Hello,

We supply instruments to school bands and need a B-flat trumpet for beginners, from about ten years old to adult. We expect to order 4,000 a year. Our buyers compare prices closely, so please aim for a factory cost of about 260 euros, mouthpiece included.

It should use the fingering taught in every band method: the first finger lowers the note by two semitones, the second by one, the third by three. Each of these alone should be within 10 cents. The player must be able to correct the low notes that use several fingers together while playing, and tune the whole instrument down by at least 40 cents. A finger should need no more than 3.5 N anywhere in its travel.

With its mouthpiece in, it must fit a case space of 600 x 200 x 150 mm, and weigh no more than 1.35 kg. Players also bring their own mouthpieces, so it must take the standard shank: taper 1 in 20, 9.7 mm at the tip, 25 mm deep.

Children are rough. Allow for 30 N on any finger button, even at its edge, and for a 40 N pull toward the player by the right little finger, which steadies the instrument. It must not leak at a blowing pressure of 7 kPa.

Warm, wet breath runs through it daily. Players must be able to empty the water within seconds during a rehearsal. Pupils do the weekly oiling and cleaning themselves, without tools, and whatever comes out for oiling must show or lock where it goes back.

We would like a blue body with bright silver-coloured trim.

Regards,
Purchasing, school band programme

The designer's answer:

**How much tube, and how to fold it**

A B-flat trumpet needs about 1.4 m of air path. A 600 mm case cannot take that straight, so the tube must turn back twice. A tighter wrap with more turns would be shorter still, but each extra bend is another piece to make and solder, and the case does not ask for it. One long loop it is: mouthpiece and leadpipe run forward, a tuning slide turns the air back to the valves, and a rear bow turns it forward into the bell.

Along the centre line the path is 392 mm to the tuning bow, 107 round it, 135 back, about 114 through elbows and valves, 73 to the rear bow, 123 round that and 442 of bell: 1,386 mm.

**Valves that a pupil can oil**

Rotary valves would give the same fingering, but they need linkages and come apart with tools. Piston valves lift out once a cap is unscrewed by hand, so pistons win.

Each piston carries three passages. At rest the lowest leads straight on; pressed, the other two send the air through a loop. The mouths that trade places stand one stroke apart. With 12.1 mm holes, a 12 mm stroke would leave no metal between them; 17 mm leaves about 1 mm even where both holes run at a slant.

The piston is 16.97 mm in a 17 mm casing bore, and an oil film seals the 0.03 mm. Stainless tube suits it: it resists the wet, and needs no plating that would use up the clearance. The passages are copper tubes with 0.3 mm walls, soft enough to be formed inside the piston.

**Spring, guide and stops**

A spring below the piston would sit where the water collects. Ours sits above, inside a slotted brass barrel. An acetal guide crosses the slot and rests on a ledge in the casing. A key under one end drops into the ledge's only notch, so the piston seats at one angle. One, two or three dots pair each piston with its casing. Thread adhesive fixes each stem in its barrel: a stem that pupils could unscrew would let the guide out, and it can go back wrongly.

The spring is 0.5 mm stainless wire, 8 mm mean diameter, 13 coils. Its rate is 70,000 x 0.5⁴ / (8 x 8³ x 13) = 0.082 N/mm. It is 47 mm long free, 28.5 mm fitted and 11.5 mm pressed, so the force runs from 1.5 to 2.9 N. Felts stop the valve at both ends and so set the alignment of the ports.

**Loop lengths, and a slide that moves while playing**

The three loops add about 173, 87 and 266 mm. The third is cut for its own note: three semitones need 0.189 x 1,386 = 262 mm, so it is about 4 cents flat. A loop of 273 mm would make a true pair with the second, but alone it would be about 11 cents flat, and 10 is the limit. As it is, the pair adds 353 mm where four semitones need 360 mm, and a pull of about 4 mm makes up the rest.

All three together should add 0.414 x 1,386 = 574 mm, but add only 526. The missing 48 mm is a 24 mm pull of the third slide. It travels 35 mm, and a nut on a rod stops it while 30 mm of each leg is still engaged. The nut unscrews by hand.

The finger ring must move with this slide. The lower leg runs inside a fixed tube, where nothing can be attached to it, so the upper tube runs outside its fixed tube and carries the ring's holder. The ring sits on a square rod that shifts 22 mm and is clamped by a thumbscrew, for small and large hands.

The main slide's legs enter 51 mm. Forty cents needs about 32 mm of path, a 16 mm pull, which leaves 35 mm engaged.

**Tubes that share sizes**

Slide legs are 12.5 mm outside and 11.7 mm bore, in tubes reamed to 12.55 mm. Nickel silver legs run in brass, with grease to seal and hold them. The same tube sizes serve nearly all the slides, which keeps stock, reamers and jigs few, as the cost aim asks.

Knuckles and the two large bows are bent from annealed tube. The elbows and small crooks turn on radii of 8 to 10 mm, tighter than our bender reaches, so they are investment cast round ceramic cores. The third crook's casting includes its drain nipple and the lug for the stop rod, which saves two soldered pieces.

**A bell at a student price**

A bell hammered from one sheet takes hours of skilled work, and the price rules that out. We split it 80 mm behind the mouth. The flare is spun from 0.4 mm brass and its rim rolled round a 2 mm wire. The long stem is two identical pressed halves, so one die makes both. The brazed seams are hammered flush.

**Leadpipe and mouthpiece**

The receiver is bored for the standard shank and leads to a 9 mm venturi. From there the bore opens to 11.1 mm at the leadpipe's end. The leadpipe is a strip closed round a tapered mandrel and seam-welded. The mouthpiece is turned from brass and silver-plated.

**Water, hands and finish**

Water gathers in the main bow and the third crook, so each has a sprung key with a cork. The little finger pulls on a cast hook soldered to the leadpipe.

Caps, stems, buttons and braces are turned from free-cutting brass. Brace ends are saddled to their tubes, with 0.05 mm for solder. The body is lacquered blue and the trim nickel-plated; sliding faces and threads stay bare. Felts and corks are die-cut from bought sheet, and the springs are coiled to our drawing.

**Order of assembly**

1. Braze casings, spacers, links, knuckles and elbows in a jig, then hone the bores.
2. Solder on the fixed slide tubes, the bell with its bow, the leadpipe and the braces.
3. Solder each slide with its legs held parallel. Lacquer and plate.
4. Form and braze the liners in the pistons, middle one first while there is room. Braze in plug and barrel, then grind and lap.
5. Fit keys and ring, grease the slides, push them in and add the stop nut.
6. Fit guides and springs, screw in the stems with thread adhesive, and add the felts. Lower the pistons and screw on the caps and buttons. The mouthpiece goes in last.

**Check against the brief**

- Case space: met, 537 x 176 x 127 mm with the mouthpiece in.
- Mass: met, estimated at 1.20 kg; to be confirmed by weighing.
- Fingering: by length, the first valve is within a few cents, the second about 6 cents flat and the third about 4 cents flat: met.
- Correcting low notes: met, (574 - 526) / 2 = 24 mm needed and 35 mm available. Tuned down 40 cents, the three loops should add 0.414 x 1,418 = 587 mm, which needs 31 mm.
- Tuning down 40 cents: met.
- Finger force: the spring needs 2.9 N at most; with friction, to be tested.
- Standard shank: met, the receiver's bore narrows from 10.95 mm at its mouth to 9.7 mm at 25 mm deep, which is 1 in 20.
- 30 N at a button's edge: to be tested. The moment is 30 x 8.75 = 263 N mm, which gives 25 MPa in the drilled stem. The button's stud is weaker: its neck is 2.3 mm thick, and would see 220 MPa if the button worked loose and no longer sat on the stem. Half-hard C360 bar yields at about 310 MPa, so that temper must be specified; it isn't yet.
- 40 N on the hook: met in the hook itself. 40 x 12.5 = 500 N mm on a heel 6 mm wide and 2.9 mm thick gives about 60 MPa, about three quarters of the 80 MPa at which this brass yields when cast in sand or ceramic. Whether the leadpipe's 0.5 mm wall dents under the hook's foot is to be tested.
- Leaks at 7 kPa: to be tested.
- Emptying water: met by two keys for the main bow and the third slide; the first and second slides have none, and are pulled out to empty them.
- Daily wet breath: the stainless pistons resist it. The leadpipe's 70/30 brass can lose zinc, so its life must be tested, or red brass used instead.
- Oiling without tools, and refitting: met, by hand-turned caps, dots and a single notch. The stems are fixed in their barrels with thread adhesive, so the guides stay in during cleaning; a new spring is then a workshop job.
- Hand sizes: 22 mm of ring adjustment, to be tested on players.
- Colours: met.
- Cost: not costed; quotes for 4,000 a year must be set against the 260 euros before release. Shared tube sizes, the split bell and the combined casting serve it.

Weak spots remain. The second slide's legs enter only 13 mm, because a semitone loop has no more room. The main, first and second slides have no outer stop and can be pulled right out. The cast bends have a bore of 11.5 mm against 11.7 mm in the tubes. If a workshop unscrews a stem, the guide can still be put back into its barrel upside down or end for end. The water-key screws have only 2 mm of thread. The eighth resonance is estimated at 20 cents flat, still to be tested; to raise it, the taper of the leadpipe or the mouthpiece's backbore must change, by an amount not yet worked out.

design.py (build123d, millimetres) builds the pieces and their assembly, and ends with product, the parts list, where each made piece names the folder of its shop programs. Its other words: bodies: what moves as one, the first standing still; joins: how the copies of a body hold; joints: a tree, each at 0 in the pose drawn; after: joints that move first; holds_by: the pair that keeps a setting, or hand, or load; loose: taken away before the rest moves; stops: copies that meet at the end of a range; springs: their two ends; order: each copy with the way it comes from, and how far; show: about six seconds of the product at work; stands: false if it is held, hung or bolted down; comes_out: pulls right out; yearly: how many are made in a year; spec: the ratings, loads, sizes and flows of such a product. Part 1 of 2:

FILE: design.py
"""Student B-flat trumpet with three piston valves. x runs from the mouthpiece to the bell; the second valve stands on the origin."""
from math import asin, atan, cos, degrees, hypot, radians, sin, sqrt

from build123d import *


# Telescoping tubes
BORE, INNER_D, OUTER_D, CAST_BORE = 11.7, 12.5, 13.5, 11.5
SLIDE_BORE, SOCKET_D = 12.55, 12.6  # reamed for a greased leg; the stock bore, for a soldered lap
GAP, LAP, KNUCKLE_LAP, LEG_CLEAR = 0.05, 6, 3, 0.5  # solder gap, laps, and room behind a leg

# Valve cluster. A port is (angle from +x, height).
VALVE_PITCH, STROKE = 25, 17
VALVE_X = (-VALVE_PITCH, 0, VALVE_PITCH)
CASING_D, CASING_BORE, CASING_Z0, CASING_Z1 = 21, 17, 2, 126.5
CASING_GROOVES, GROOVE_DEPTH = (80.5, 84.5), 0.3
CAP_THREAD, FINE_PITCH, CAP_DEPTH, NECK_L, RELIEF_D = 20.5, 0.5, 4.4, 4.5, 19.8
CHAMBER_D, LEDGE_Z, NOTCH_REACH = 18.2, 88.5, 8.95  # spring chamber, and the one notch in its ledge
SEAT = 4  # from a casing's axis to a knuckle's end, which passes through the wall and is bored flush after brazing
LOOP_Z, LOOP_SPAN, INLET_Z, OUTLET_Z, FIRST_LOW_Z, SECOND_Z, SECOND_SPAN = 36, 20, 46, 37, 42, 38, 19
LOW_LINK_Z, HIGH_LINK_Z, LINK_Y = 34, 47, 1  # between the casings
KNUCKLE_R, KNUCKLE_LEAD, KNUCKLE_TURN, WIDE_TURN = 20, 10.8, 35, 70
ELBOW_R, ELBOW_LEAD, INLET_TURN, SECOND_PORT, SECOND_TURN = 8, 9.5, 80, -102, 25
ELBOW_D = 14.3  # a cast elbow is a little stouter than the drawn tubes, and keeps 0.8 of wall round its socket
DOT_D, DOT_DEPTH, DOT_STEP, CASING_DOTS, PISTON_DOTS = 1, 0.3, 14, (90, 72), (0, 83)  # one, two or three dots pair each piston with its casing
SPACER_D, SPACER_Z = 6, (15, 104)


def reach(lead, radius, turn):
    """Where a knuckle's bend ends, seen from its casing's axis: along its tube, and to the side."""
    return lead * cos(radians(turn)) + radius * sin(radians(turn)), lead * sin(radians(turn)) + radius * (1 - cos(radians(turn)))


KNUCKLE_Y, WIDE_Y = (reach(KNUCKLE_LEAD, KNUCKLE_R, turn)[1] for turn in (KNUCKLE_TURN, WIDE_TURN))
INLET_Y, SECOND_Y = (reach(ELBOW_LEAD, ELBOW_R, turn)[1] for turn in (INLET_TURN, SECOND_TURN))
FIRST_HIGH_Z = FIRST_LOW_Z + sqrt(LOOP_SPAN**2 - (WIDE_Y - KNUCKLE_Y) ** 2)
TUBE_START, INLET_END = 23, 16  # from a casing's axis to its fixed slide tubes
PORTS = (  # lower and upper through port, then lower and upper loop port
    ((180 - KNUCKLE_TURN, OUTLET_Z), (0, HIGH_LINK_Z), (180 + WIDE_TURN, FIRST_LOW_Z), (180 + KNUCKLE_TURN, FIRST_HIGH_Z)),
    ((0, LOW_LINK_Z), (180, HIGH_LINK_Z), (SECOND_PORT, SECOND_Z), (SECOND_PORT, SECOND_Z + SECOND_SPAN)),
    ((180, LOW_LINK_Z), (-INLET_TURN, INLET_Z), (KNUCKLE_TURN, LOOP_Z), (KNUCKLE_TURN, LOOP_Z + LOOP_SPAN)))
PORT_D = [[ELBOW_D + 0.2 if angle in (SECOND_PORT, -INLET_TURN) else SOCKET_D for angle, _ in ports] for ports in PORTS]

# Pistons and what they carry, at rest. A piston is a tube with three liners across it, ground and lapped to its honed casing.
PISTON_D, PISTON_BORE, PISTON_Z0, PISTON_Z1, COLLAR_D = CASING_BORE - 0.03, 15.7, 24, 85, 16.6
TOOTH_W, COLLAR_T, PLUG_NOSE, PLUG_LAP = 2.9, 1, 1.5, 2  # a tooth on the piston's rim keys the barrel's collar
LINER_D, LINER_T = 12, 0.3
KNEES = (  # where the two halves of each liner meet
    ((0.5, 1, 40.5), (-0.5, 1.5, 55.5), (1, 0.5, 71)),
    ((1, 1, 36.5), (1, 0.5, 55), (1, 0, 69)),
    ((-0.5, 0, 39.5), (0.5, 1, 55), (0.5, -0.5, 69.5)))
FELT_T, FLANGE_D, FLANGE_T, STEM_D, STEM_HOLE = 2, 15, 1, 5, 5.5  # flange and its felt
BARREL_D, BARREL_BORE, BARREL_LAP, BARREL_THREAD, PLUG_L = 11.6, 9.5, 3, 10, 4.5  # M10 x 0.5
BARREL_Z0, BARREL_Z1 = PISTON_Z1 - BARREL_LAP, CASING_Z1 - FELT_T - FLANGE_T
GUIDE_W, GUIDE_T, GUIDE_BOSS, GUIDE_PLAY = 6, 2, (5.6, 3, 2), 0.2  # both ends rest on the ledge, and are too broad for its notch
KEY_W, KEY_L, KEY_H = 3, 2, 2  # under one end of the guide, on the side of the piston's dots: it drops in at one angle only
SPRING_Z = LEDGE_Z + GUIDE_T
SLOT_W, SLOT_R, SLOT_Z0, SLOT_Z1 = GUIDE_W + GUIDE_PLAY, 2.2, PISTON_Z1 + COLLAR_T + 0.3, SPRING_Z + STROKE + 2.5
SPRING_D, SPRING_WIRE, SPRING_COILS, SPRING_FREE, SPRING_L = 8.5, 0.5, 13, 47, BARREL_Z1 - PLUG_L - SPRING_Z
CAP_D, TOP_CAP_H, BOTTOM_CAP_H, VENT_D, CAP_FELT_D, RECESS = 23.5, 7.5, 6.4, 4, 17, 1.5
CAP_FELT_Z = CASING_Z1 - CAP_DEPTH + TOP_CAP_H - RECESS
BUTTON_Z = CAP_FELT_Z + FELT_T + STROKE
BUTTON_D, BUTTON_H, STUD_D, STUD_L, STUD_PITCH, INLAY_D, INLAY_T = 17.5, 5.5, 3, 5, 0.5, 13, 1
STEM_L, STEM_TAP, STEM_DRILL, BARREL_TAP = BUTTON_Z - BARREL_Z1, 6.5, 9, 6
STEM_FELT, CAP_FELT = (FLANGE_D, STEM_D - 0.5, FELT_T), (CAP_FELT_D + 0.5, STEM_HOLE + 0.5, FELT_T)

# Mouthpiece, leadpipe and main slide
PIPE_Y, PIPE_Z, PIPE_T = -23, 114, 0.5
VENTURI_D, PIPE_BORES = 9, (9.3, 11.1)  # one taper runs from the venturi through receiver and leadpipe
PIPE_END_D, PIPE_END_BORE, SLEEVE_BORE = 12, 11.3, 12.2  # the leadpipe's straight end runs on under the sleeve, into the upper tube
RECEIVER_X, RECEIVER_L, RECEIVER_D = -154, 55, 12.5
SHANK_TIP, SHANK_TAPER, SHANK_IN, SHANK_GAP, MOUTHPIECE_L = 9.7, 1 / 20, 25, 3, 87  # standard trumpet shank
SHANK_END, NECK_GROOVES = 40, (45, 49)
NECK_D = SHANK_TIP + SHANK_TAPER * SHANK_END
RIM_D, CUP_D, THROAT_D, CUP_FLOOR_D, CUP_FLOOR_Z, BACKBORE_D, BACKBORE_L = 27, 16.4, 3.7, 6, 79, 8.7, 70  # cup, throat and backbore
SLEEVE_X, SLEEVE_D, UPPER_X, BAND_X, MAIN_X = 75, 13, 105, 150.5, 163
PIPE_X = RECEIVER_X + RECEIVER_L - LAP
PIPE_L = SLEEVE_X + LAP - PIPE_X
FERRULE_L, MAIN_LEG_IN, MAIN_LEAD = 13, 51, 0.2
MAIN_SPAN = hypot(PIPE_Y + INLET_Y, PIPE_Z - INLET_Z)
MAIN_R = MAIN_SPAN / 2

# Bell: a Bessel horn, radius = FLARE_R x (FLARE_BASE / (FLARE_BASE + distance from the mouth)) ^ FLARE_POWER
BELL_Y, BELL_X0, BELL_X1, BELL_T, FLARE_R, FLARE_BASE, FLARE_POWER = 23, -118, 320.5, 0.4, 60.3, 12, 0.6
FLARE_X, BOW_X, WIRE_D, CURL = 240, -121, 2, 240  # the brazed seam between stem and flare is hammered flush
FLARE_L = BELL_X1 - FLARE_X
BOW_SPAN = hypot(BELL_Y - KNUCKLE_Y, PIPE_Z - OUTLET_Z)
REAR_BRACE_X, FRONT_BRACE_X, MAIN_BRACE_X, SLIDE_BRACE_X = -110, 158.5, 140, 120
HOOK_X, HOOK_R, HOOK_W, HOOK_FOOT = 59, 12.5, 6, 15

# Valve slides: from the casing's axis to the crook's face
FIRST_END, SECOND_END, THIRD_END, THIRD_STEP = 55, 24, 108, 36
CUFF_D, CROOK_LEAD, THIRD_LEG_IN = 13.9, 7, 65
SECOND_LEAD, SECOND_SOCKET = 4, 13.5  # a short loop, which with its liners adds the 87 mm of a semitone
KNOB_STUD, COUPLING_L = 2.5, 2 * LAP - 0.5
RING_X, RING_D, RING_BORE, RING_W, RING_SINK = 57.5, 25, 22, 4, 0.5
ROD, ROD_L, ROD_BACK, ROD_H = 4.5, 50, 8, 10.5
HOLDER_X, HOLDER_L, HOLDER_W, HOLDER_H, HOLDER_BOSS, SCREW_D, SCREW_PITCH, SCREW_L = 84.5, 16, 8, 15, (7, 19.5), 4, 0.7, 8.3
THROW, STOP_Y, STOP_X, STOP_D, POST_D, POST_HOLE = 35, 11, 102, 4, 8, 4.5  # the third slide's stop: a rod on the crook runs in a post on the fixed tube
NUT_D, NUT_L, NUT_THREAD = 7.5, 5, 3  # M3; the knurled nut comes off by hand to free the slide
NUT_X = STOP_X - POST_D / 2 - THROW

# Water keys: heights are above the crown of the bow. A key is (crown radius, pivot's angle on the bow, angles to cup and tail).
MAIN_KEY, THIRD_KEY = (MAIN_R + INNER_D / 2, -33, 24, 31), (LOOP_SPAN / 2 + OUTER_D / 2, -17, 38, 52)
PIVOT_H, PIVOT_D, BLADE_H, BLADE_T, BLADE_W, EAR_R, BASE_H = 5.2, 3.5, 10, 2, 6.4, 4, 1.2
HUB_SIDE, COIL_SIDE, HEAD_EAR_T, TAPPED_EAR_T = -3.3, 6.4, 1.4, 3  # the ears' inner faces
KEY_SWING, HEEL_ARM, HEEL_R = 15, 4.6, 1  # a heel on the hub meets the saddle before the spring is overwound
PIVOT_THREAD, PIVOT_PITCH, PIVOT_RELIEF, PIVOT_HEAD_D, PIVOT_HEAD_H, DRIVER_SLOT = 2, 0.4, 1, 5, 1.8, 1  # M2; the shoulder locks on the tapped ear
NIPPLE_H, NIPPLE_D, DRAIN_D, CORK_D, CORK_T, CORK_SQUEEZE, CUP_DEPTH = 3.2, 6.5, 3, 8, 4, 0.3, 1.5  # the spring beds the lip into the cork
CUP_FLOOR = NIPPLE_H - CORK_SQUEEZE + CORK_T
KEY_WIRE, KEY_COIL_R, KEY_PITCH, KEY_TURNS, KEY_LEG, KEY_SPLAY, KEY_PRELOAD = 1.1, 2.5, 1.12, 4.5, 5.5, 10.5, 24  # 75 N mm when shut


def flare(x):
    """Inside radius of the bell."""
    return FLARE_R * (FLARE_BASE / (FLARE_BASE + BELL_X1 - x)) ** FLARE_POWER


def flare_angle(x):
    return degrees(atan(FLARE_POWER * flare(x) / (FLARE_BASE + BELL_X1 - x)))


def polar(radius, angle):
    return Vector(radius * cos(radians(angle)), radius * sin(radians(angle)))


def shank(z):
    return SHANK_TIP + SHANK_TAPER * z


def cope(d, z, turn=0, slant=0):
    """A saddle for a tube of that diameter which crosses at z: (radius, place of its axis)."""
    return d / 2 + GAP, Location((0, 0, z)) * Rot(0, 0, turn) * Rot(0, 90 + slant, 0)


def foot(d, tube_d, post_d, z=0, way=1):
    """The turned foot of a brace on a tube whose axis is at z."""
    r = tube_d / 2 + GAP
    steps = [(d, round(sqrt(r * r - d * d / 4) + 0.3, 1)), (d, round(r + 0.6, 1)), (post_d, round(r + 0.6 + 0.6 * (d - post_d), 1))]
    return [(dia, z + way * h) for dia, h in steps][::way]


def grooves(d, heights):
    """Turned lines, 1 wide."""
    return [(d - 2 * GROOVE_DEPTH * sunk, z + side / 2) for z in heights for sunk, side in ((0, -1), (1, -1), (1, 1), (0, 1))]


def pipe_d(x):
    """Outside diameter of the leadpipe."""
    return PIPE_BORES[0] + (PIPE_BORES[1] - PIPE_BORES[0]) * (x - PIPE_X) / PIPE_L + 2 * PIPE_T


def bell_d(x):
    return 2 * (flare(x) + BELL_T)


HOOK_SEAT = pipe_d(HOOK_X + HOOK_FOOT)

# Turned profiles, (outside, inside), each a list of (diameter, z) or (diameter, z, corner radius) with z rising
NECK = [(CAP_THREAD - 0.6, 0), (CAP_THREAD, 0.3), (CAP_THREAD, NECK_L - 1), (RELIEF_D, NECK_L - 1), (RELIEF_D, NECK_L), (CASING_D, NECK_L)]
CASING = ([*[(d, CASING_Z0 + z) for d, z in NECK], *grooves(CASING_D, CASING_GROOVES), *[(d, CASING_Z1 - z) for d, z in NECK[::-1]]],
          [(CASING_BORE, CASING_Z0), (CASING_BORE, LEDGE_Z), (CHAMBER_D, LEDGE_Z), (CHAMBER_D, CASING_Z1)])
PISTON = [(PISTON_D, PISTON_Z0), (PISTON_D, PISTON_Z1 + COLLAR_T)], [(PISTON_BORE, PISTON_Z0), (PISTON_BORE, PISTON_Z1 + COLLAR_T)]
SPIGOT_D = PISTON_BORE - 2 * GAP
PISTON_PLUG = ([(COLLAR_D - 2, -PLUG_NOSE), (COLLAR_D, -0.4), (COLLAR_D, 0), (SPIGOT_D, 0), (SPIGOT_D, PLUG_LAP)],  # its nose leads the piston past the ledge
               [(VENT_D, -PLUG_NOSE), (VENT_D, 0.8 - PLUG_NOSE), (SPIGOT_D - 1.6, 0.8 - PLUG_NOSE), (SPIGOT_D - 1.6, PLUG_LAP)])  # air and oil pass through barrel, piston and vent
BARREL = ([(SPIGOT_D, BARREL_Z0), (SPIGOT_D, PISTON_Z1), (COLLAR_D, PISTON_Z1), (COLLAR_D, PISTON_Z1 + COLLAR_T), (BARREL_D, PISTON_Z1 + COLLAR_T), (BARREL_D, BARREL_Z1)],
          [(BARREL_BORE, BARREL_Z0), (BARREL_BORE, BARREL_Z1 - BARREL_TAP), (BARREL_THREAD, BARREL_Z1 - BARREL_TAP), (BARREL_THREAD, BARREL_Z1)])
STEM = ([(BARREL_THREAD - 0.8, -PLUG_L), (BARREL_THREAD, 0.4 - PLUG_L), (BARREL_THREAD, -1), (BARREL_THREAD - 0.8, -1), (BARREL_THREAD - 0.8, 0),
         (FLANGE_D, 0), (FLANGE_D, FLANGE_T), (STEM_D, FLANGE_T), (STEM_D, STEM_L - 0.2), (STEM_D - 0.4, STEM_L)],
        [(0, -PLUG_L), (0, STEM_L - STEM_DRILL - 0.75), (STUD_D - STUD_PITCH, STEM_L - STEM_DRILL), (STUD_D - STUD_PITCH, STEM_L - STEM_TAP), (STUD_D, STEM_L - STEM_TAP), (STUD_D, STEM_L)])
BUTTON = ([(STUD_D - 0.7, -STUD_L), (STUD_D, 0.35 - STUD_L), (STUD_D, -1), (STUD_D - 0.7, -1), (STUD_D - 0.7, 0), (11, 0), (BUTTON_D, 2, 1), (BUTTON_D, BUTTON_H, 1.5), (INLAY_D + 1, BUTTON_H)],
          [(0, -STUD_L), (0, BUTTON_H - INLAY_T), (INLAY_D + 0.3, BUTTON_H - INLAY_T), (INLAY_D + 0.3, BUTTON_H)])
CAP_RIM = [(CAP_D - 0.8, 0), (CAP_D, 0.4), (CAP_D, 2.4), (CAP_D - 1, 2.9), (CAP_D - 1, 4.8, 1)]
CAP_BORE = [(CAP_THREAD + 0.2, 0), (CAP_THREAD + 0.2, 1), (CAP_THREAD, 1), (CAP_THREAD, CAP_DEPTH - 1), (CAP_THREAD + 0.2, CAP_DEPTH - 1), (CAP_THREAD + 0.2, CAP_DEPTH)]
TOP_CAP = ([*CAP_RIM, (19.5, TOP_CAP_H)],
           [*CAP_BORE, (STEM_HOLE, CAP_DEPTH), (STEM_HOLE, TOP_CAP_H - RECESS), (CAP_FELT_D, TOP_CAP_H - RECESS), (CAP_FELT_D, TOP_CAP_H)])
BOTTOM_CAP = [*CAP_RIM, (19.5, BOTTOM_CAP_H)], [*CAP_BORE, (VENT_D, CAP_DEPTH), (VENT_D, BOTTOM_CAP_H)]
MOUTHPIECE = ([(SHANK_TIP - 0.2, 0), (shank(0.2), 0.2), (NECK_D, SHANK_END), *grooves(NECK_D, NECK_GROOVES), (NECK_D, 59, 4), (14, 62), (14, 64, 1), (19, 67.5, 5), (20, 73), (23.5, 74.5, 1.5), (24, 79), (RIM_D, 81, 1.5), (RIM_D, MOUTHPIECE_L, 2.5), (21.5, MOUTHPIECE_L)],
              [(BACKBORE_D, 0), (THROAT_D, BACKBORE_L), (THROAT_D, CUP_FLOOR_Z - 0.7), (CUP_FLOOR_D, CUP_FLOOR_Z), (CUP_D - 2, CUP_FLOOR_Z + 3, 4), (CUP_D, MOUTHPIECE_L, 2), (21, MOUTHPIECE_L)])
RECEIVER = ([(RECEIVER_D - 0.6, 0), (RECEIVER_D, 0.3), (RECEIVER_D, RECEIVER_L - 3.5), (RECEIVER_D + 1.2, RECEIVER_L - 2.9), (RECEIVER_D + 1.2, RECEIVER_L - 0.6), (RECEIVER_D, RECEIVER_L)],
            [(shank(SHANK_IN), 0), (shank(-SHANK_GAP), SHANK_IN + SHANK_GAP), (VENTURI_D, SHANK_IN + SHANK_GAP), (VENTURI_D, SHANK_IN + SHANK_GAP + 1),
             (PIPE_BORES[0], RECEIVER_L - LAP), *[(round(pipe_d(PIPE_X + LAP) + 0.15, 2), z) for z in (RECEIVER_L - LAP, RECEIVER_L)]])
LEADPIPE = [(pipe_d(PIPE_X + z), z) for z in (0, PIPE_L)], list(zip(PIPE_BORES, (0, PIPE_L)))
BAND = [(15.2, 0), (15.2, 2), (14.4, 2.5)], [(OUTER_D + 0.1, 0), (OUTER_D + 0.1, 2.5)]
RING = [(RING_D - 0.8, 0), (RING_D, 0.4), (RING_D, RING_W - 0.4), (RING_D - 0.8, RING_W)], [(RING_BORE + 0.8, 0), (RING_BORE, 0.4), (RING_BORE, RING_W - 0.4), (RING_BORE + 0.8, RING_W)]
KNOB = [(KNOB_STUD - 0.1, -1), (KNOB_STUD - 0.1, 0), (3.2, 0), (3.2, 2), (5, 3, 1), (5, 5.5, 1.5), (1.5, 5.5)], []
NIPPLE = [(NIPPLE_D, -0.7), (NIPPLE_D, NIPPLE_H - 1.4), (DRAIN_D + 1, NIPPLE_H)]
STOP_L = THIRD_END + LAP - NUT_X
STOP_ROD = [(NUT_THREAD - 0.7, -NUT_L), (NUT_THREAD, 0.35 - NUT_L), (NUT_THREAD, -1), (NUT_THREAD - 0.7, -1), (NUT_THREAD - 0.7, 0), (STOP_D, 0), (STOP_D, STOP_L)], []
STOP_NUT = [(NUT_D - 0.8, -NUT_L), (NUT_D, 0.4 - NUT_L), (NUT_D, 0)], [(NUT_THREAD, -NUT_L), (NUT_THREAD, 0)]
SHANK_L = COIL_SIDE - HUB_SIDE + HEAD_EAR_T + 0.2
KEY_SCREW = [(PIVOT_THREAD - 0.6, -TAPPED_EAR_T), (PIVOT_THREAD, 0.3 - TAPPED_EAR_T), (PIVOT_THREAD, -PIVOT_RELIEF), (PIVOT_THREAD - 0.5, -PIVOT_RELIEF), (PIVOT_THREAD - 0.5, 0),
             (PIVOT_D - 0.1, 0), (PIVOT_D - 0.1, SHANK_L), (PIVOT_HEAD_D, SHANK_L), (PIVOT_HEAD_D, SHANK_L + PIVOT_HEAD_H, 0.6), (3, SHANK_L + PIVOT_HEAD_H)], []
THUMBSCREW = [(3, 0), (SCREW_D, 0.5), (SCREW_D, 9.5), (6.5, 10.5), (6.5, 12), (4, 13.5), (4, 14.5), (11, 14.5, 0.6), (11, 17.5, 1), (8, 17.5)], []

# Braces: (profile, saddles), z from the axis of one tube to that of the other
CROSS_SPAN = BELL_Y - PIPE_Y
SPACER = ([(SPACER_D, 10.3), (SPACER_D, VALVE_PITCH - 10.3)], []), [cope(CASING_D, 0), cope(CASING_D, VALVE_PITCH)]
PIPE_POST = ([*foot(12, CASING_D, 8), *foot(9.5, pipe_d(0), 8, -PIPE_Y, -1)], []), [cope(CASING_D, 0, 90), cope(pipe_d(5), -PIPE_Y)]
BELL_POST = ([*foot(14, CASING_D, 12.5), *foot(14, bell_d(0), 12.5, BELL_Y, -1)], []), [cope(CASING_D, 0, 90), cope(bell_d(1), BELL_Y, 0, flare_angle(0))]
STOP_POST = ([(POST_D, 5.8), (POST_D, STOP_Y + 3.2), (POST_D - 1, STOP_Y + 3.7)], []), [cope(OUTER_D, 0)]
NIPPLE_SEAT = cope(INNER_D, -INNER_D / 2)

REAR_BRACE = ([*foot(9, RECEIVER_D, 4.5), *foot(9, bell_d(REAR_BRACE_X + 5), 4.5, CROSS_SPAN, -1)], []), [cope(RECEIVER_D, 0), cope(bell_d(REAR_BRACE_X + 5), CROSS_SPAN)]
FRONT_BRACE = ([*foot(9, OUTER_D, 4.5), *foot(9, bell_d(FRONT_BRACE_X), 4.5, CROSS_SPAN, -1)], []), [cope(OUTER_D, 0), cope(bell_d(FRONT_BRACE_X + 1), CROSS_SPAN, 0, flare_angle(FRONT_BRACE_X))]

MAIN_BRACE = ([*foot(10, OUTER_D, 7), (6.5, 23), (4.8, 24.5), (4.8, MAIN_SPAN - 24.5), (6.5, MAIN_SPAN - 23), *foot(10, OUTER_D, 7, MAIN_SPAN, -1)], []), [cope(OUTER_D, 0), cope(OUTER_D, MAIN_SPAN)]
SLIDE_SPAN = hypot(KNUCKLE_Y + INLET_Y, INLET_Z - LOOP_Z)
SLIDE_BRACE = ([(7, 6.1), (7, SLIDE_SPAN - 6.1)], []), [cope(OUTER_D, 0), cope(OUTER_D, SLIDE_SPAN)]  # between the lower tubes of the main and third slides
ROD_SEAT = cope(RING_D, ROD / 2 + RING_D / 2 - RING_SINK, 90)

# Straight tubes: (outside, bore, length)
LINK = INNER_D, BORE, VALVE_PITCH - 2 * SEAT
COUPLING = INNER_D, BORE, COUPLING_L
SLEEVE = SLEEVE_D, SLEEVE_BORE, UPPER_X - SLEEVE_X
LEADPIPE_END = PIPE_END_D, PIPE_END_BORE, UPPER_X - SLEEVE_X
UPPER_TUBE = OUTER_D, SLEEVE_BORE, MAIN_X - UPPER_X
LOWER_TUBE = OUTER_D, SLIDE_BORE, MAIN_X - VALVE_PITCH - INLET_END
FERRULE = OUTER_D, SOCKET_D, FERRULE_L
MAIN_LEG = INNER_D, BORE, MAIN_LEG_IN + FERRULE_L - LAP
FIRST_TUBE = OUTER_D, SLIDE_BORE, FIRST_END - TUBE_START
FIRST_LEG = INNER_D, BORE, FIRST_END - TUBE_START - KNUCKLE_LAP - LEG_CLEAR + LAP
SECOND_LEG = INNER_D, BORE, SECOND_SOCKET - LEG_CLEAR + SECOND_LEAD
THIRD_STUB = OUTER_D, SOCKET_D, THIRD_STEP - TUBE_START
THIRD_INNER = INNER_D, BORE, THIRD_STEP + THIRD_LEG_IN - TUBE_START - KNUCKLE_LAP
THIRD_TUBE = OUTER_D, SLIDE_BORE, THIRD_END - TUBE_START
THIRD_SLEEVE = OUTER_D, SLIDE_BORE, THIRD_END - THIRD_STEP
THIRD_LEG = INNER_D, BORE, THIRD_LEG_IN + LAP

# Curved tubes: straights, and (radius, angle) bends to the left, from the origin along +x
KNUCKLE, WIDE_KNUCKLE = ([KNUCKLE_LEAD - SEAT, (KNUCKLE_R, turn), TUBE_START + KNUCKLE_LAP - reach(KNUCKLE_LEAD, KNUCKLE_R, turn)[0]] for turn in (KNUCKLE_TURN, WIDE_TURN))
INLET_ELBOW, SECOND_ELBOW = ([ELBOW_LEAD - SEAT, (ELBOW_R, turn), end - reach(ELBOW_LEAD, ELBOW_R, turn)[0]] for turn, end in ((INLET_TURN, INLET_END), (SECOND_TURN, SECOND_END)))
CROOK, SECOND_CROOK = ([lead, (span / 2, 180), lead] for lead, span in ((CROOK_LEAD, LOOP_SPAN), (SECOND_LEAD, SECOND_SPAN)))
MAIN_BOW = [LAP + MAIN_LEAD, (MAIN_R, 180), LAP + MAIN_LEAD]
BELL_BOW = [-VALVE_PITCH - TUBE_START - BOW_X, (BOW_SPAN / 2, 180), BELL_X0 + LAP - BOW_X]  # of one bore, and lapped into the bell's stem
RIM_ANGLE, ROLLED = flare_angle(BELL_X1), radians(CURL) * (WIRE_D + BELL_T) / 2
WIRE_AT = Vector(FLARE_R, FLARE_L) + polar(BELL_T + GAP / 2 + WIRE_D / 2, -RIM_ANGLE)
FROM_FOOT = (Align.CENTER, Align.CENTER, Align.MIN)
X, Y, Z = Vector(1, 0, 0), Vector(0, 1, 0), Vector(0, 0, 1)


def turned(outside, inside):
    corners = outside + (inside[::-1] or [(0, outside[-1][1]), (0, outside[0][1])])
    with BuildPart() as piece:
        with BuildSketch(Plane.XZ) as section:
            Polygon(*[(c[0] / 2, c[1]) for c in corners], align=None)
            for d, z, radius in (c for c in corners if len(c) == 3):
                fillet(section.vertices().sort_by_distance((d / 2, z))[0], radius)
        revolve(axis=Axis.Z)
    return piece.part


def tube(d, bore, length):
    with BuildPart() as piece:
        with BuildSketch():
            Circle(d / 2)
            Circle(bore / 2, mode=Mode.SUBTRACT)
        extrude(amount=length)
    return piece.part


def centre_line(path):
    with BuildLine() as line:
        at, way = Vector(), Vector(1, 0)
        for leg in path:
            edge = JernArc(at, way, *leg) if isinstance(leg, tuple) else Line(at, at + way * leg)
            at, way = edge @ 1, edge % 1
    return line.wire()


def curved(path, d, bore=0):
    line = centre_line(path)
    with BuildPart() as piece:
        with BuildSketch(Plane.YZ):
            Circle(d / 2)
            if bore:
                Circle(bore / 2, mode=Mode.SUBTRACT)
        sweep(path=line)
    return piece.part


def mouth(path):
    """The far end of a curved tube, with z pointing into it."""
    line = centre_line(path)
    return Plane(line @ 1, z_dir=-(line % 1))


def brace(profile, saddles):
    with BuildPart() as piece:
        add(turned(*profile))
        for radius, place in saddles:
            with Locations(place):
                Cylinder(radius, 20, mode=Mode.SUBTRACT)
    return piece.part


def port_axis(n, k):
    """On the axis of casing n, with z out through its port k."""
    angle, z = PORTS[n][k]
    return Plane((0, LINK_Y * (angle % 180 == 0), z), x_dir=Z, z_dir=polar(1, angle))


def dots(n, d, angle, z):
    """The marks of valve n on a round face, with z into the metal."""
    ways = [polar(1, angle + DOT_STEP * (k - n / 2)) for k in range(n + 1)]
    return [Plane(way * d / 2 + Z * z, z_dir=-way) for way in ways]


def casing(n):
    with BuildPart() as piece:
        add(turned(*CASING))
        with BuildSketch(Plane.XY.offset(LEDGE_Z)):
            Rectangle(NOTCH_REACH, KEY_W + GUIDE_PLAY, align=(Align.MIN, Align.CENTER))
        extrude(amount=-KEY_H - GUIDE_PLAY, mode=Mode.SUBTRACT)
        for k, d in enumerate(PORT_D[n]):
            with Locations(port_axis(n, k)):
                Cylinder(d / 2, CASING_D, align=FROM_FOOT, mode=Mode.SUBTRACT)
        with Locations(*dots(n, CASING_D, *CASING_DOTS)):
            Cone(DOT_D, 0, 2 * DOT_DEPTH, mode=Mode.SUBTRACT)
    return piece.part


def flush(blank, *axes):
    """A tube that is set through the wall of a casing, and bored with it."""
    with BuildPart() as piece:
        add(blank)
        with Locations(*axes):
            Cylinder(CASING_BORE / 2, 2 * OUTER_D, mode=Mode.SUBTRACT)
    return piece.part


def passage(n, k):
    """The two halves of passage k, the longer first, with z from its knee toward a mouth. The lowest passage leads straight on; the other two serve the loop when the piston is down."""
    low, high, loop_low, loop_high = (port_axis(n, p).offset(PISTON_D / 2).origin for p in range(4))
    up, knee = Z * STROKE, Vector(KNEES[n][k])
    ends = ((low, high), (low + up, loop_low + up), (loop_high + up, high + up))[k]
    return [Plane(knee, x_dir=(end - knee).cross(Z), z_dir=end - knee) for end in sorted(ends, key=lambda end: -(end - knee).length)]


def piston(n):
    with BuildPart() as piece:
        add(turned(*PISTON))
        with BuildSketch(Plane.XY.offset(PISTON_Z1)):
            Circle(PISTON_D)
            Rectangle(PISTON_D / 2 + 1, TOOTH_W, align=(Align.MIN, Align.CENTER), mode=Mode.SUBTRACT)
        extrude(amount=COLLAR_T, mode=Mode.SUBTRACT)
        with Locations(*[half for k in range(3) for half in passage(n, k)]):
            Cylinder(LINER_D / 2 + GAP, 2 * PISTON_D, align=FROM_FOOT, mode=Mode.SUBTRACT)
        with Locations(*dots(n, PISTON_D, *PISTON_DOTS)):
            Cone(DOT_D, 0, 2 * DOT_DEPTH, mode=Mode.SUBTRACT)
    return piece.part


def duct(n, k, d):
    with BuildPart() as piece:
        with Locations(KNEES[n][k]):
            Sphere(d / 2 + GAP / 2)
        with Locations(*passage(n, k)):
            Cylinder(d / 2, 2 * PISTON_D, align=FROM_FOOT)
    return piece.part


def liner(n, k):
    """Copper tube, balled out from one port of the piston into the other, brazed, and ground flush with it."""
    with BuildPart() as piece:
        add(duct(n, k, LINER_D))
        add(duct(n, k, LINER_D - 2 * LINER_T), mode=Mode.SUBTRACT)
        Cylinder(PISTON_D / 2, PISTON_Z1, align=FROM_FOOT, mode=Mode.INTERSECT)
    return piece.part


def elbow(path, socket):
    """Cast, since no bender reaches this radius"""
    with BuildPart() as piece:
        add(flush(curved(path, ELBOW_D, CAST_BORE), CASING_AXIS))
        with Locations(mouth(path)):
            Cylinder(SLIDE_BORE / 2, socket, align=FROM_FOOT, mode=Mode.SUBTRACT)
    return piece.part


def crook_casting(path):
    """Cast with its two ferrules, since no bender reaches this radius"""
    with BuildPart() as piece:
        add(curved(path, OUTER_D, CAST_BORE))
        with Locations(Plane.YZ), Locations((0, 0), (2 * path[1][0], 0)):
            add(tube(CUFF_D, CAST_BORE + 1, path[0] - 0.5))
    return piece.part


def third_casting():
    """With the water key's nipple, and a lug for the stop rod."""
    with BuildPart() as piece:
        add(crook_casting(CROOK))
        with Locations(THIRD_DRAIN):
            add(turned(NIPPLE, []))
        with BuildSketch(Plane.YZ):
            SlotCenterPoint((0, -STOP_Y / 2), (0, 0), STOP_D + 3)
            Circle(OUTER_D / 2, mode=Mode.SUBTRACT)
        extrude(amount=LAP)
    return piece.part


def key_place(key, centre):
    """On the pivot of a water key whose bow bends about that centre: x toward the tail, y away from the bow."""
    out = polar(1, key[1])
    return Location(Plane(centre + out * (key[0] + PIVOT_H), x_dir=polar(1, key[1] + 90), z_dir=(0, 0, -1)))


def drain(key, height=0):
    """On the axis of nipple and cork, in the key's own frame."""
    out = polar(1, 90 + key[2])
    return Plane(Vector(0, -key[0] - PIVOT_H) + out * (key[0] + height), x_dir=out.cross(Z), z_dir=out)


COIL_L, COIL_Z = (KEY_TURNS - KEY_SPLAY / 360) * KEY_PITCH, KEY_WIRE / 2 + 0.1
LEG_TIPS = Vector(KEY_LEG, KEY_COIL_R, COIL_Z), polar(KEY_COIL_R, -90 - KEY_SPLAY) + polar(KEY_LEG, -KEY_SPLAY) + Z * (COIL_Z + COIL_L)
HEEL_AT = polar(HEEL_ARM, KEY_SWING - degrees(asin((PIVOT_H - BASE_H - HEEL_R) / HEEL_ARM)))
MAIN_KEY_AT = key_place(MAIN_KEY, Vector(LAP + MAIN_LEAD, MAIN_R))
THIRD_KEY_AT = key_place(THIRD_KEY, Vector(CROOK_LEAD, LOOP_SPAN / 2))
MAIN_DRAIN, THIRD_DRAIN = MAIN_KEY_AT * drain(MAIN_KEY).location, THIRD_KEY_AT * drain(THIRD_KEY).location
KNOB_AT, SECOND_KNOB_AT = (Location((lead + r, r, OUTER_D / 2)) for lead, (r, _), _ in (CROOK, SECOND_CROOK))
CASING_AXIS, LINK_AXES = Pos(-SEAT, 0, 0), [Pos(x - SEAT, -LINK_Y, 0) for x in (0, VALVE_PITCH)]  # seen from a knuckle and from a link


def crook(casting, path, hole_at, hole_d):
    with BuildPart() as piece:
        add(casting)
        with Locations(Plane.YZ), Locations((0, 0), (2 * path[1][0], 0)):
            Cylinder(SOCKET_D / 2, min(LAP, path[0]), align=FROM_FOOT, mode=Mode.SUBTRACT)
        with Locations(hole_at):
            Cylinder(hole_d / 2, 2 * NIPPLE_H + 1, mode=Mode.SUBTRACT)
    return piece.part


def lever(key, drilled=True):
    centre, half = (0, -key[0] - PIVOT_H), BLADE_W / 2
    with BuildPart() as piece:
        with BuildSketch():
            with BuildLine():
                blade = CenterArc(centre, key[0] + BLADE_H, 90 - key[3], key[3] + key[2])
            SlotArc(blade, BLADE_T)
        extrude(amount=half, both=True)
        fillet(piece.edges().group_by(Axis.Z)[0] + piece.edges().group_by(Axis.Z)[-1], 0.6)
        with BuildSketch():  # hub and heel, beside the spring
            Circle(2.9)
            Rectangle(5.2, BLADE_H - PIVOT_H - 0.2, align=(Align.CENTER, Align.MIN))
            SlotCenterPoint(HEEL_AT / 2, HEEL_AT, 2 * HEEL_R)
        extrude(amount=HUB_SIDE + 0.2)
        with Locations((0, KEY_COIL_R + KEY_WIRE / 2 + 0.15)):  # bridge over the coil, to the far ear
            Box(4, 1.8, COIL_SIDE - 0.1, align=(Align.CENTER, Align.MIN, Align.MIN))
        with Locations((KEY_LEG - 0.5, KEY_COIL_R + KEY_WIRE / 2)):  # land for the spring's leg
            Box(2, 1.2, BLADE_W - 1, align=(Align.CENTER, Align.MIN, Align.CENTER))
        with Locations(drain(key)):
            add(turned([(CORK_D + 2.2, CUP_FLOOR - CUP_DEPTH), (CORK_D + 2.2, BLADE_H - 0.5, 1.5), (4, BLADE_H + 0.5)], []))
        if drilled:
            with Locations(drain(key, CUP_FLOOR)):
                Cylinder(CORK_D / 2, 3, align=(Align.CENTER, Align.CENTER, Align.MAX), mode=Mode.SUBTRACT)
            Cylinder(PIVOT_D / 2, 2 * BLADE_W, mode=Mode.SUBTRACT)
    return piece.part


def saddle(key, tube_d, drilled=True):
    top = BASE_H - PIVOT_H
    with BuildPart() as piece:
        with BuildSketch(Plane.XY.offset(COIL_SIDE + HEAD_EAR_T)):
            Circle(EAR_R)
            Rectangle(2 * EAR_R, PIVOT_H, align=(Align.CENTER, Align.MAX))
            with Locations((-EAR_R, top)):
                Rectangle(EAR_R + KEY_LEG + 0.5, BASE_H + 2.2, align=(Align.MIN, Align.MAX))
        extrude(amount=HUB_SIDE - TAPPED_EAR_T - COIL_SIDE - HEAD_EAR_T)
        with Locations((0, top, HUB_SIDE)):
            Box(20, 20, COIL_SIDE - HUB_SIDE, align=(Align.CENTER, Align.MIN, Align.MIN), mode=Mode.SUBTRACT)
        with Locations((0, -key[0] - PIVOT_H)):
            Torus(key[0] - tube_d / 2, tube_d / 2 + GAP, mode=Mode.SUBTRACT)
        if drilled:
            Cylinder(PIVOT_THREAD / 2, 20, mode=Mode.SUBTRACT)
            Cylinder(PIVOT_D / 2, 10, align=FROM_FOOT, mode=Mode.SUBTRACT)
    return piece.part


def half_horn(wall, x0=BELL_X0, x1=FLARE_X):
    """The upper half of the bell's stem as a solid, that much beyond its inside."""
    with BuildPart() as piece:
        with BuildSketch():
            with BuildLine():
                stations = [x1 - (x1 - x0) * (1 - k / 16) ** 2 for k in range(17)]
                side = Spline([(x, flare(x) + wall) for x in stations])
                Polyline(side @ 0, (x0, 0), (x1, 0), side @ 1)
            make_face()
        revolve(axis=Axis.X, revolution_arc=180)
    return piece.part


def make_bell_stem():
    with BuildPart() as piece:
        add(half_horn(BELL_T))
        add(half_horn(0), mode=Mode.SUBTRACT)
    return piece.part


def make_bell(curl=CURL):
    """The spun flare. Its rim is rolled round the wire."""
    stations = [BELL_X1 - FLARE_L * (1 - k / 16) ** 2 for k in range(17)]
    inside = [Vector(flare(x), x - FLARE_X) for x in stations]
    outside = [p + polar(BELL_T, -flare_angle(x) * (x > FLARE_X)) for p, x in zip(inside, stations)]
    with BuildPart() as piece:
        with BuildSketch(Plane.XZ):
            with BuildLine():
                ends = []
                for points in (inside, outside):
                    Spline(points, tangents=[polar(1, 90 - flare_angle(x)) for x in (FLARE_X, BELL_X1)])
                    way = polar(1, 90 - RIM_ANGLE)
                    rim = JernArc(points[-1], way, (points[-1] - WIRE_AT).length, -curl) if curl else Line(points[-1], points[-1] + way * ROLLED)
                    ends.append(rim @ 1)
                Line(*ends)
                Line(inside[0], outside[0])
            make_face()
        revolve(axis=Axis.Z)
    return piece.part


def make_rim_wire():
    with BuildPart() as piece:
        Torus(WIRE_AT.X, WIRE_D / 2)
    return piece.part


def make_barrel():
    with BuildPart() as piece:
        add(turned(*BARREL))
        with BuildSketch(Plane.YZ), Locations((0, (SLOT_Z0 + SLOT_Z1) / 2)):
            RectangleRounded(SLOT_W, SLOT_Z1 - SLOT_Z0, SLOT_R)
        extrude(amount=BARREL_D, both=True, mode=Mode.SUBTRACT)
        with Locations((SPIGOT_D / 2 - 0.2, 0, BARREL_Z0)):  # notch for the piston's tooth
            Box(2, TOOTH_W + 2 * GAP, BARREL_LAP + COLLAR_T, align=(Align.MIN, Align.CENTER, Align.MIN), mode=Mode.SUBTRACT)
    return piece.part


def make_guide():
    with BuildPart() as piece:
        with BuildSketch():
            Circle(CHAMBER_D / 2 - 0.1)
            Rectangle(CHAMBER_D, GUIDE_W, mode=Mode.INTERSECT)
        extrude(amount=GUIDE_T)
        with Locations((NOTCH_REACH - GUIDE_PLAY / 2, 0)):
            Box(KEY_L, KEY_W, KEY_H, align=(Align.MAX, Align.CENTER, Align.MAX))
        with BuildSketch(Plane.XY.offset(GUIDE_T)):
            Circle(GUIDE_BOSS[0] / 2)
        extrude(amount=GUIDE_BOSS[2], taper=5)
        Cylinder(GUIDE_BOSS[1] / 2, 10, mode=Mode.SUBTRACT)
    return piece.part


def make_upper_tube():
    """Reamed as deep as the main slide's leg goes; behind that it fits the leadpipe's end."""
    with BuildPart() as piece:
        add(tube(*UPPER_TUBE))
        with BuildSketch(Plane.XY.offset(UPPER_TUBE[2])):
            Circle(SLIDE_BORE / 2)
        extrude(amount=-MAIN_LEG_IN - LEG_CLEAR, mode=Mode.SUBTRACT)
    return piece.part


def make_main_bow():
    with BuildPart() as piece:
        add(curved(MAIN_BOW, INNER_D, BORE))
        with Locations(MAIN_DRAIN):
            Cylinder(DRAIN_D / 2, 6, mode=Mode.SUBTRACT)
    return piece.part


def make_third_crook():
    with BuildPart() as piece:
        add(crook(third_casting(), CROOK, THIRD_DRAIN, DRAIN_D))
        with Locations(Plane.YZ), Locations((0, -STOP_Y)):
            Cylinder(STOP_D / 2 + GAP, LAP, align=FROM_FOOT, mode=Mode.SUBTRACT)
    return piece.part


def make_stop_post():
    with BuildPart() as piece:
        add(brace(*STOP_POST))
        with Locations((0, 0, STOP_Y)):
            Cylinder(POST_HOLE / 2, 2 * POST_D, rotation=(0, 90, 0), mode=Mode.SUBTRACT)
    return piece.part

def make_hook():
    """The origin lies on the leadpipe's axis, under the middle of the finger."""
    crown = HOOK_SEAT / 2
    centre = Vector(0, crown + 2 + HOOK_R)
    tip = centre + polar(HOOK_R, 72)
    with BuildPart() as piece:
        with BuildSketch(Plane.XZ):
            with BuildLine():
                inner = CenterArc(centre, HOOK_R - 1, 72, 198)
                outer = ThreePointArc(tip + polar(0.3, 72), centre + polar(HOOK_R + 1.5, 180), (-3, crown + 0.5))
                Line(inner @ 0, outer @ 0)
                Polyline(inner @ 1, (HOOK_FOOT, crown + 1.2), (HOOK_FOOT, crown - 1), (-3, crown - 1), outer @ 1)
            make_face()
        extrude(amount=HOOK_W / 2, both=True)
        fillet(piece.edges().filter_by(GeomType.CIRCLE), 0.5)
        Cylinder(crown + GAP, 4 * HOOK_FOOT, rotation=(0, 90, 0), mode=Mode.SUBTRACT)
    return piece.part


def make_holder(machined=True):
    """The origin lies on the axis of the slide's sleeve."""
    with BuildPart() as piece:
        with BuildSketch(Plane.XY.offset(6)):
            RectangleRounded(HOLDER_L, HOLDER_W, 1)
        extrude(amount=HOLDER_H - 6)
        add(turned([(HOLDER_BOSS[0], HOLDER_H), (HOLDER_BOSS[0] - 0.6, HOLDER_BOSS[1])], []))
        Cylinder(OUTER_D / 2 + GAP, 2 * HOLDER_L, rotation=(0, 90, 0), mode=Mode.SUBTRACT)
        if machined:
            with Locations((0, 0, ROD_H)):
                Box(2 * HOLDER_L, ROD + 0.1, ROD + 0.1, mode=Mode.SUBTRACT)
                Cylinder(SCREW_D / 2, HOLDER_H, align=FROM_FOOT, mode=Mode.SUBTRACT)  # M4
    return piece.part


def make_ring_rod():
    with BuildPart() as piece:
        with Locations((-ROD_BACK, 0)):
            Box(ROD_L, ROD, ROD, align=(Align.MIN, Align.CENTER, Align.CENTER))
        with Locations(ROD_SEAT[1]):
            Cylinder(ROD_SEAT[0], 2 * ROD, mode=Mode.SUBTRACT)
    return piece.part


def make_key_spring():
    """Wound about the pivot: one leg lies under the lever's tail, the other on the saddle."""
    with BuildPart() as piece:
        with BuildLine() as wire:
            coil = Helix(KEY_PITCH, COIL_L, KEY_COIL_R, center=(0, 0, LEG_TIPS[0].Z), mode=Mode.PRIVATE).rotate(Axis.Z, 90)
            add(coil)
            Line(LEG_TIPS[0], coil @ 0)
            Line(coil @ 1, LEG_TIPS[1])
        with BuildSketch(Plane(LEG_TIPS[0], z_dir=X)):
            Circle(KEY_WIRE / 2)
        sweep(path=wire.wire())
    return piece.part


def make_key_screw():
    with BuildPart() as piece:
        add(turned(*KEY_SCREW))
        with Locations((0, 0, SHANK_L + PIVOT_HEAD_H / 2)):
            Box(2 * PIVOT_HEAD_D, DRIVER_SLOT, PIVOT_HEAD_H, align=FROM_FOOT, mode=Mode.SUBTRACT)
    return piece.part


def make_cork():
    with BuildPart() as piece:
        Cylinder(CORK_D / 2, CORK_T, align=FROM_FOOT)
    return piece.part


def make_inlay():
    with BuildPart() as piece:
        Cylinder(INLAY_D / 2, INLAY_T, align=FROM_FOOT)
    return piece.part


def make_first_casing(): return casing(0)
def make_second_casing(): return casing(1)
def make_third_casing(): return casing(2)
def make_first_piston(): return piston(0)
def make_second_piston(): return piston(1)
def make_third_piston(): return piston(2)
def make_first_low_liner(): return liner(0, 0)
def make_first_mid_liner(): return liner(0, 1)
def make_first_top_liner(): return liner(0, 2)
def make_second_low_liner(): return liner(1, 0)
def make_second_mid_liner(): return liner(1, 1)
def make_second_top_liner(): return liner(1, 2)
def make_third_low_liner(): return liner(2, 0)
def make_third_mid_liner(): return liner(2, 1)
def make_third_top_liner(): return liner(2, 2)
def make_piston_plug(): return turned(*PISTON_PLUG)
def make_stem(): return turned(*STEM)
def make_button(): return turned(*BUTTON)
def make_top_cap(): return turned(*TOP_CAP)
def make_bottom_cap(): return turned(*BOTTOM_CAP)
def make_stem_felt(): return tube(*STEM_FELT)
def make_cap_felt(): return tube(*CAP_FELT)
def make_valve_spring(): return tube(SPRING_D, SPRING_D - 2 * SPRING_WIRE, SPRING_L)
def make_mouthpiece(): return turned(*MOUTHPIECE)
def make_receiver(): return turned(*RECEIVER)
def make_band(): return turned(*BAND)
def make_ring(): return turned(*RING)
def make_knob(): return turned(*KNOB)
def make_nipple(): return brace((NIPPLE, [(DRAIN_D, z) for _, z in NIPPLE[::2]]), [NIPPLE_SEAT])
def make_stop_rod(): return turned(*STOP_ROD)
def make_stop_nut(): return turned(*STOP_NUT)
def make_thumbscrew(): return turned(*THUMBSCREW)
def make_spacer(): return brace(*SPACER)
def make_pipe_post(): return brace(*PIPE_POST)
def make_bell_post(): return brace(*BELL_POST)
def make_rear_brace(): return brace(*REAR_BRACE)
def make_front_brace(): return brace(*FRONT_BRACE)
def make_main_brace(): return brace(*MAIN_BRACE)
def make_slide_brace(): return brace(*SLIDE_BRACE)
def make_link(): return flush(along(0) * tube(*LINK), *LINK_AXES)
def make_coupling(): return tube(*COUPLING)
def make_leadpipe(): return turned(*LEADPIPE)
def make_leadpipe_end(): return tube(*LEADPIPE_END)
def make_sleeve(): return tube(*SLEEVE)
def make_lower_tube(): return tube(*LOWER_TUBE)
def make_ferrule(): return tube(*FERRULE)
def make_main_leg(): return tube(*MAIN_LEG)
def make_first_tube(): return tube(*FIRST_TUBE)
def make_first_leg(): return tube(*FIRST_LEG)
def make_second_leg(): return tube(*SECOND_LEG)
def make_third_stub(): return tube(*THIRD_STUB)
def make_third_inner(): return tube(*THIRD_INNER)
def make_third_tube(): return tube(*THIRD_TUBE)
def make_third_sleeve(): return tube(*THIRD_SLEEVE)
def make_third_leg(): return tube(*THIRD_LEG)
def make_knuckle(): return flush(curved(KNUCKLE, INNER_D, BORE), CASING_AXIS)
def make_wide_knuckle(): return flush(curved(WIDE_KNUCKLE, INNER_D, BORE), CASING_AXIS)
def make_bell_bow(): return curved(BELL_BOW, OUTER_D, SOCKET_D)
def make_inlet_elbow(): return elbow(INLET_ELBOW, LAP)
def make_second_elbow(): return elbow(SECOND_ELBOW, SECOND_SOCKET)
def make_crook(): return crook(crook_casting(CROOK), CROOK, KNOB_AT, KNOB_STUD)
def make_second_crook(): return crook(crook_casting(SECOND_CROOK), SECOND_CROOK, SECOND_KNOB_AT, KNOB_STUD)
def make_main_lever(): return lever(MAIN_KEY)
def make_third_lever(): return lever(THIRD_KEY)
def make_main_saddle(): return saddle(MAIN_KEY, INNER_D)
def make_third_saddle(): return saddle(THIRD_KEY, OUTER_D)


def port(n, k, right=False):
    """In port k of casing n, for a knuckle that bends left or right."""
    angle, z = PORTS[n][k]
    return Pos(VALVE_X[n], 0, z) * Rot(0, 0, angle) * Pos(SEAT, 0, 0) * Rot(180 * right, 0, 0)


def frame(low, high, way):
    """On the lower tube of a slide: x the way it pulls out, y toward the upper tube."""
    return Location(Plane(low, x_dir=way, z_dir=Vector(way).cross(Vector(high) - Vector(low))))


def along(x, y=0, z=0):
    """Lays a round piece along +x."""
    return Location((x, y, z), (0, 90, 0))


def across(x, way=1, y=0):
    """Lays a brace along y at the height of the leadpipe."""
    return Location((x, y, PIPE_Z), (-90 * way, 0, 0))


SECOND_WAY = polar(1, SECOND_PORT - SECOND_TURN)
SECOND_LOW = polar(SECOND_Y, SECOND_PORT - SECOND_TURN + 90) + Vector(0, 0, SECOND_Z)
MAIN = frame((0, -INLET_Y, INLET_Z), (0, PIPE_Y, PIPE_Z), (1, 0, 0))
FIRST = frame((-VALVE_PITCH, -WIDE_Y, FIRST_LOW_Z), (-VALVE_PITCH, -KNUCKLE_Y, FIRST_HIGH_Z), (-1, 0, 0))
SECOND = frame(SECOND_LOW, SECOND_LOW + Vector(0, 0, 1), SECOND_WAY)
THIRD = frame((VALVE_PITCH, KNUCKLE_Y, LOOP_Z), (VALVE_PITCH, KNUCKLE_Y, LOOP_Z + 1), (1, 0, 0))
BETWEEN = frame((0, KNUCKLE_Y, LOOP_Z), (0, -INLET_Y, INLET_Z), (1, 0, 0))
TAIL = frame((-VALVE_PITCH - TUBE_START, KNUCKLE_Y, OUTLET_Z), (-VALVE_PITCH - TUBE_START, BELL_Y, PIPE_Z), (-1, 0, 0))
BOW_AT, THIRD_CROOK_AT = MAIN * Pos(MAIN_X + FERRULE_L - LAP, 0, 0), THIRD * Pos(THIRD_END, 0, 0)
CROOKS_AT = [slide * Pos(end, span, 0) * Rot(180, 0, 0) for slide, end, span in ((FIRST, FIRST_END, LOOP_SPAN), (SECOND, SECOND_END, SECOND_SPAN))]
KEYS = (BOW_AT * MAIN_KEY_AT, MAIN_KEY), (THIRD_CROOK_AT * THIRD_KEY_AT, THIRD_KEY)
SLEEVE_Z = LOOP_Z + LOOP_SPAN
ROD_AT = Pos(RING_X, KNUCKLE_Y, SLEEVE_Z + ROD_H)
SCREW_AT = Pos(HOLDER_X, KNUCKLE_Y, SLEEVE_Z + ROD_H + ROD / 2)


def on_valves(piece, z=0, flip=0):
    return [Location((x, 0, z), (flip, 0, 0)) * piece for x in VALVE_X]


def on_legs(piece, slide, x, span=LOOP_SPAN):
    return [slide * along(x, y) * piece for y in (0, span)]


if __name__ == "__main__":
    knuckle, link, coupling = make_knuckle(), make_link(), make_coupling()
    assembly = Compound(children=[
        Pos(VALVE_X[0], 0, 0) * make_first_casing(),  # First casing-1
        Pos(VALVE_X[1], 0, 0) * make_second_casing(),  # Second casing-1
        Pos(VALVE_X[2], 0, 0) * make_third_casing(),  # Third casing-1
        *[along(x, 0, z) * make_spacer() for x in VALVE_X[:2] for z in SPACER_Z],  # Spacer
        *[Pos(x + SEAT, LINK_Y, z) * link for x, z in zip(VALVE_X, (HIGH_LINK_Z, LOW_LINK_Z))],  # Link
        *[place * knuckle for place in (port(0, 0), port(0, 3, True), port(2, 2, True), port(2, 3, True))],  # Knuckle
        port(0, 2, True) * make_wide_knuckle(),  # Wide knuckle-1
        *[port(1, k, True) * make_second_elbow() for k in (2, 3)],  # Second elbow
        port(2, 1) * make_inlet_elbow(),  # Inlet elbow-1
        MAIN * along(VALVE_PITCH + INLET_END - LAP) * coupling,  # Coupling-1
        MAIN * along(VALVE_PITCH + INLET_END) * make_lower_tube(),  # Lower tube-1
        *on_legs(make_first_tube(), FIRST, TUBE_START),  # First tube

        THIRD * along(TUBE_START) * make_third_tube(),  # Third tube-1
        THIRD * along(TUBE_START, LOOP_SPAN) * make_third_stub(),  # Third stub-1
        THIRD * along(TUBE_START + KNUCKLE_LAP, LOOP_SPAN) * make_third_inner(),  # Third inner-1
        along(RECEIVER_X, PIPE_Y, PIPE_Z) * make_receiver(),  # Receiver-1
        along(PIPE_X, PIPE_Y, PIPE_Z) * make_leadpipe(),  # Leadpipe-1
        along(SLEEVE_X, PIPE_Y, PIPE_Z) * make_sleeve(),  # Sleeve-1
        along(PIPE_X + PIPE_L, PIPE_Y, PIPE_Z) * make_leadpipe_end(),  # Leadpipe end-1
        along(UPPER_X, PIPE_Y, PIPE_Z) * make_upper_tube(),  # Upper tube-1
        along(BAND_X, PIPE_Y, PIPE_Z) * make_band(),  # Band-1
        Pos(HOOK_X, PIPE_Y, PIPE_Z) * make_hook(),  # Hook-1
        *[Location((0, BELL_Y, PIPE_Z), (turn, 0, 0)) * make_bell_stem() for turn in (90, -90)],  # Bell stem
        along(FLARE_X, BELL_Y, PIPE_Z) * make_bell(),  # Bell-1
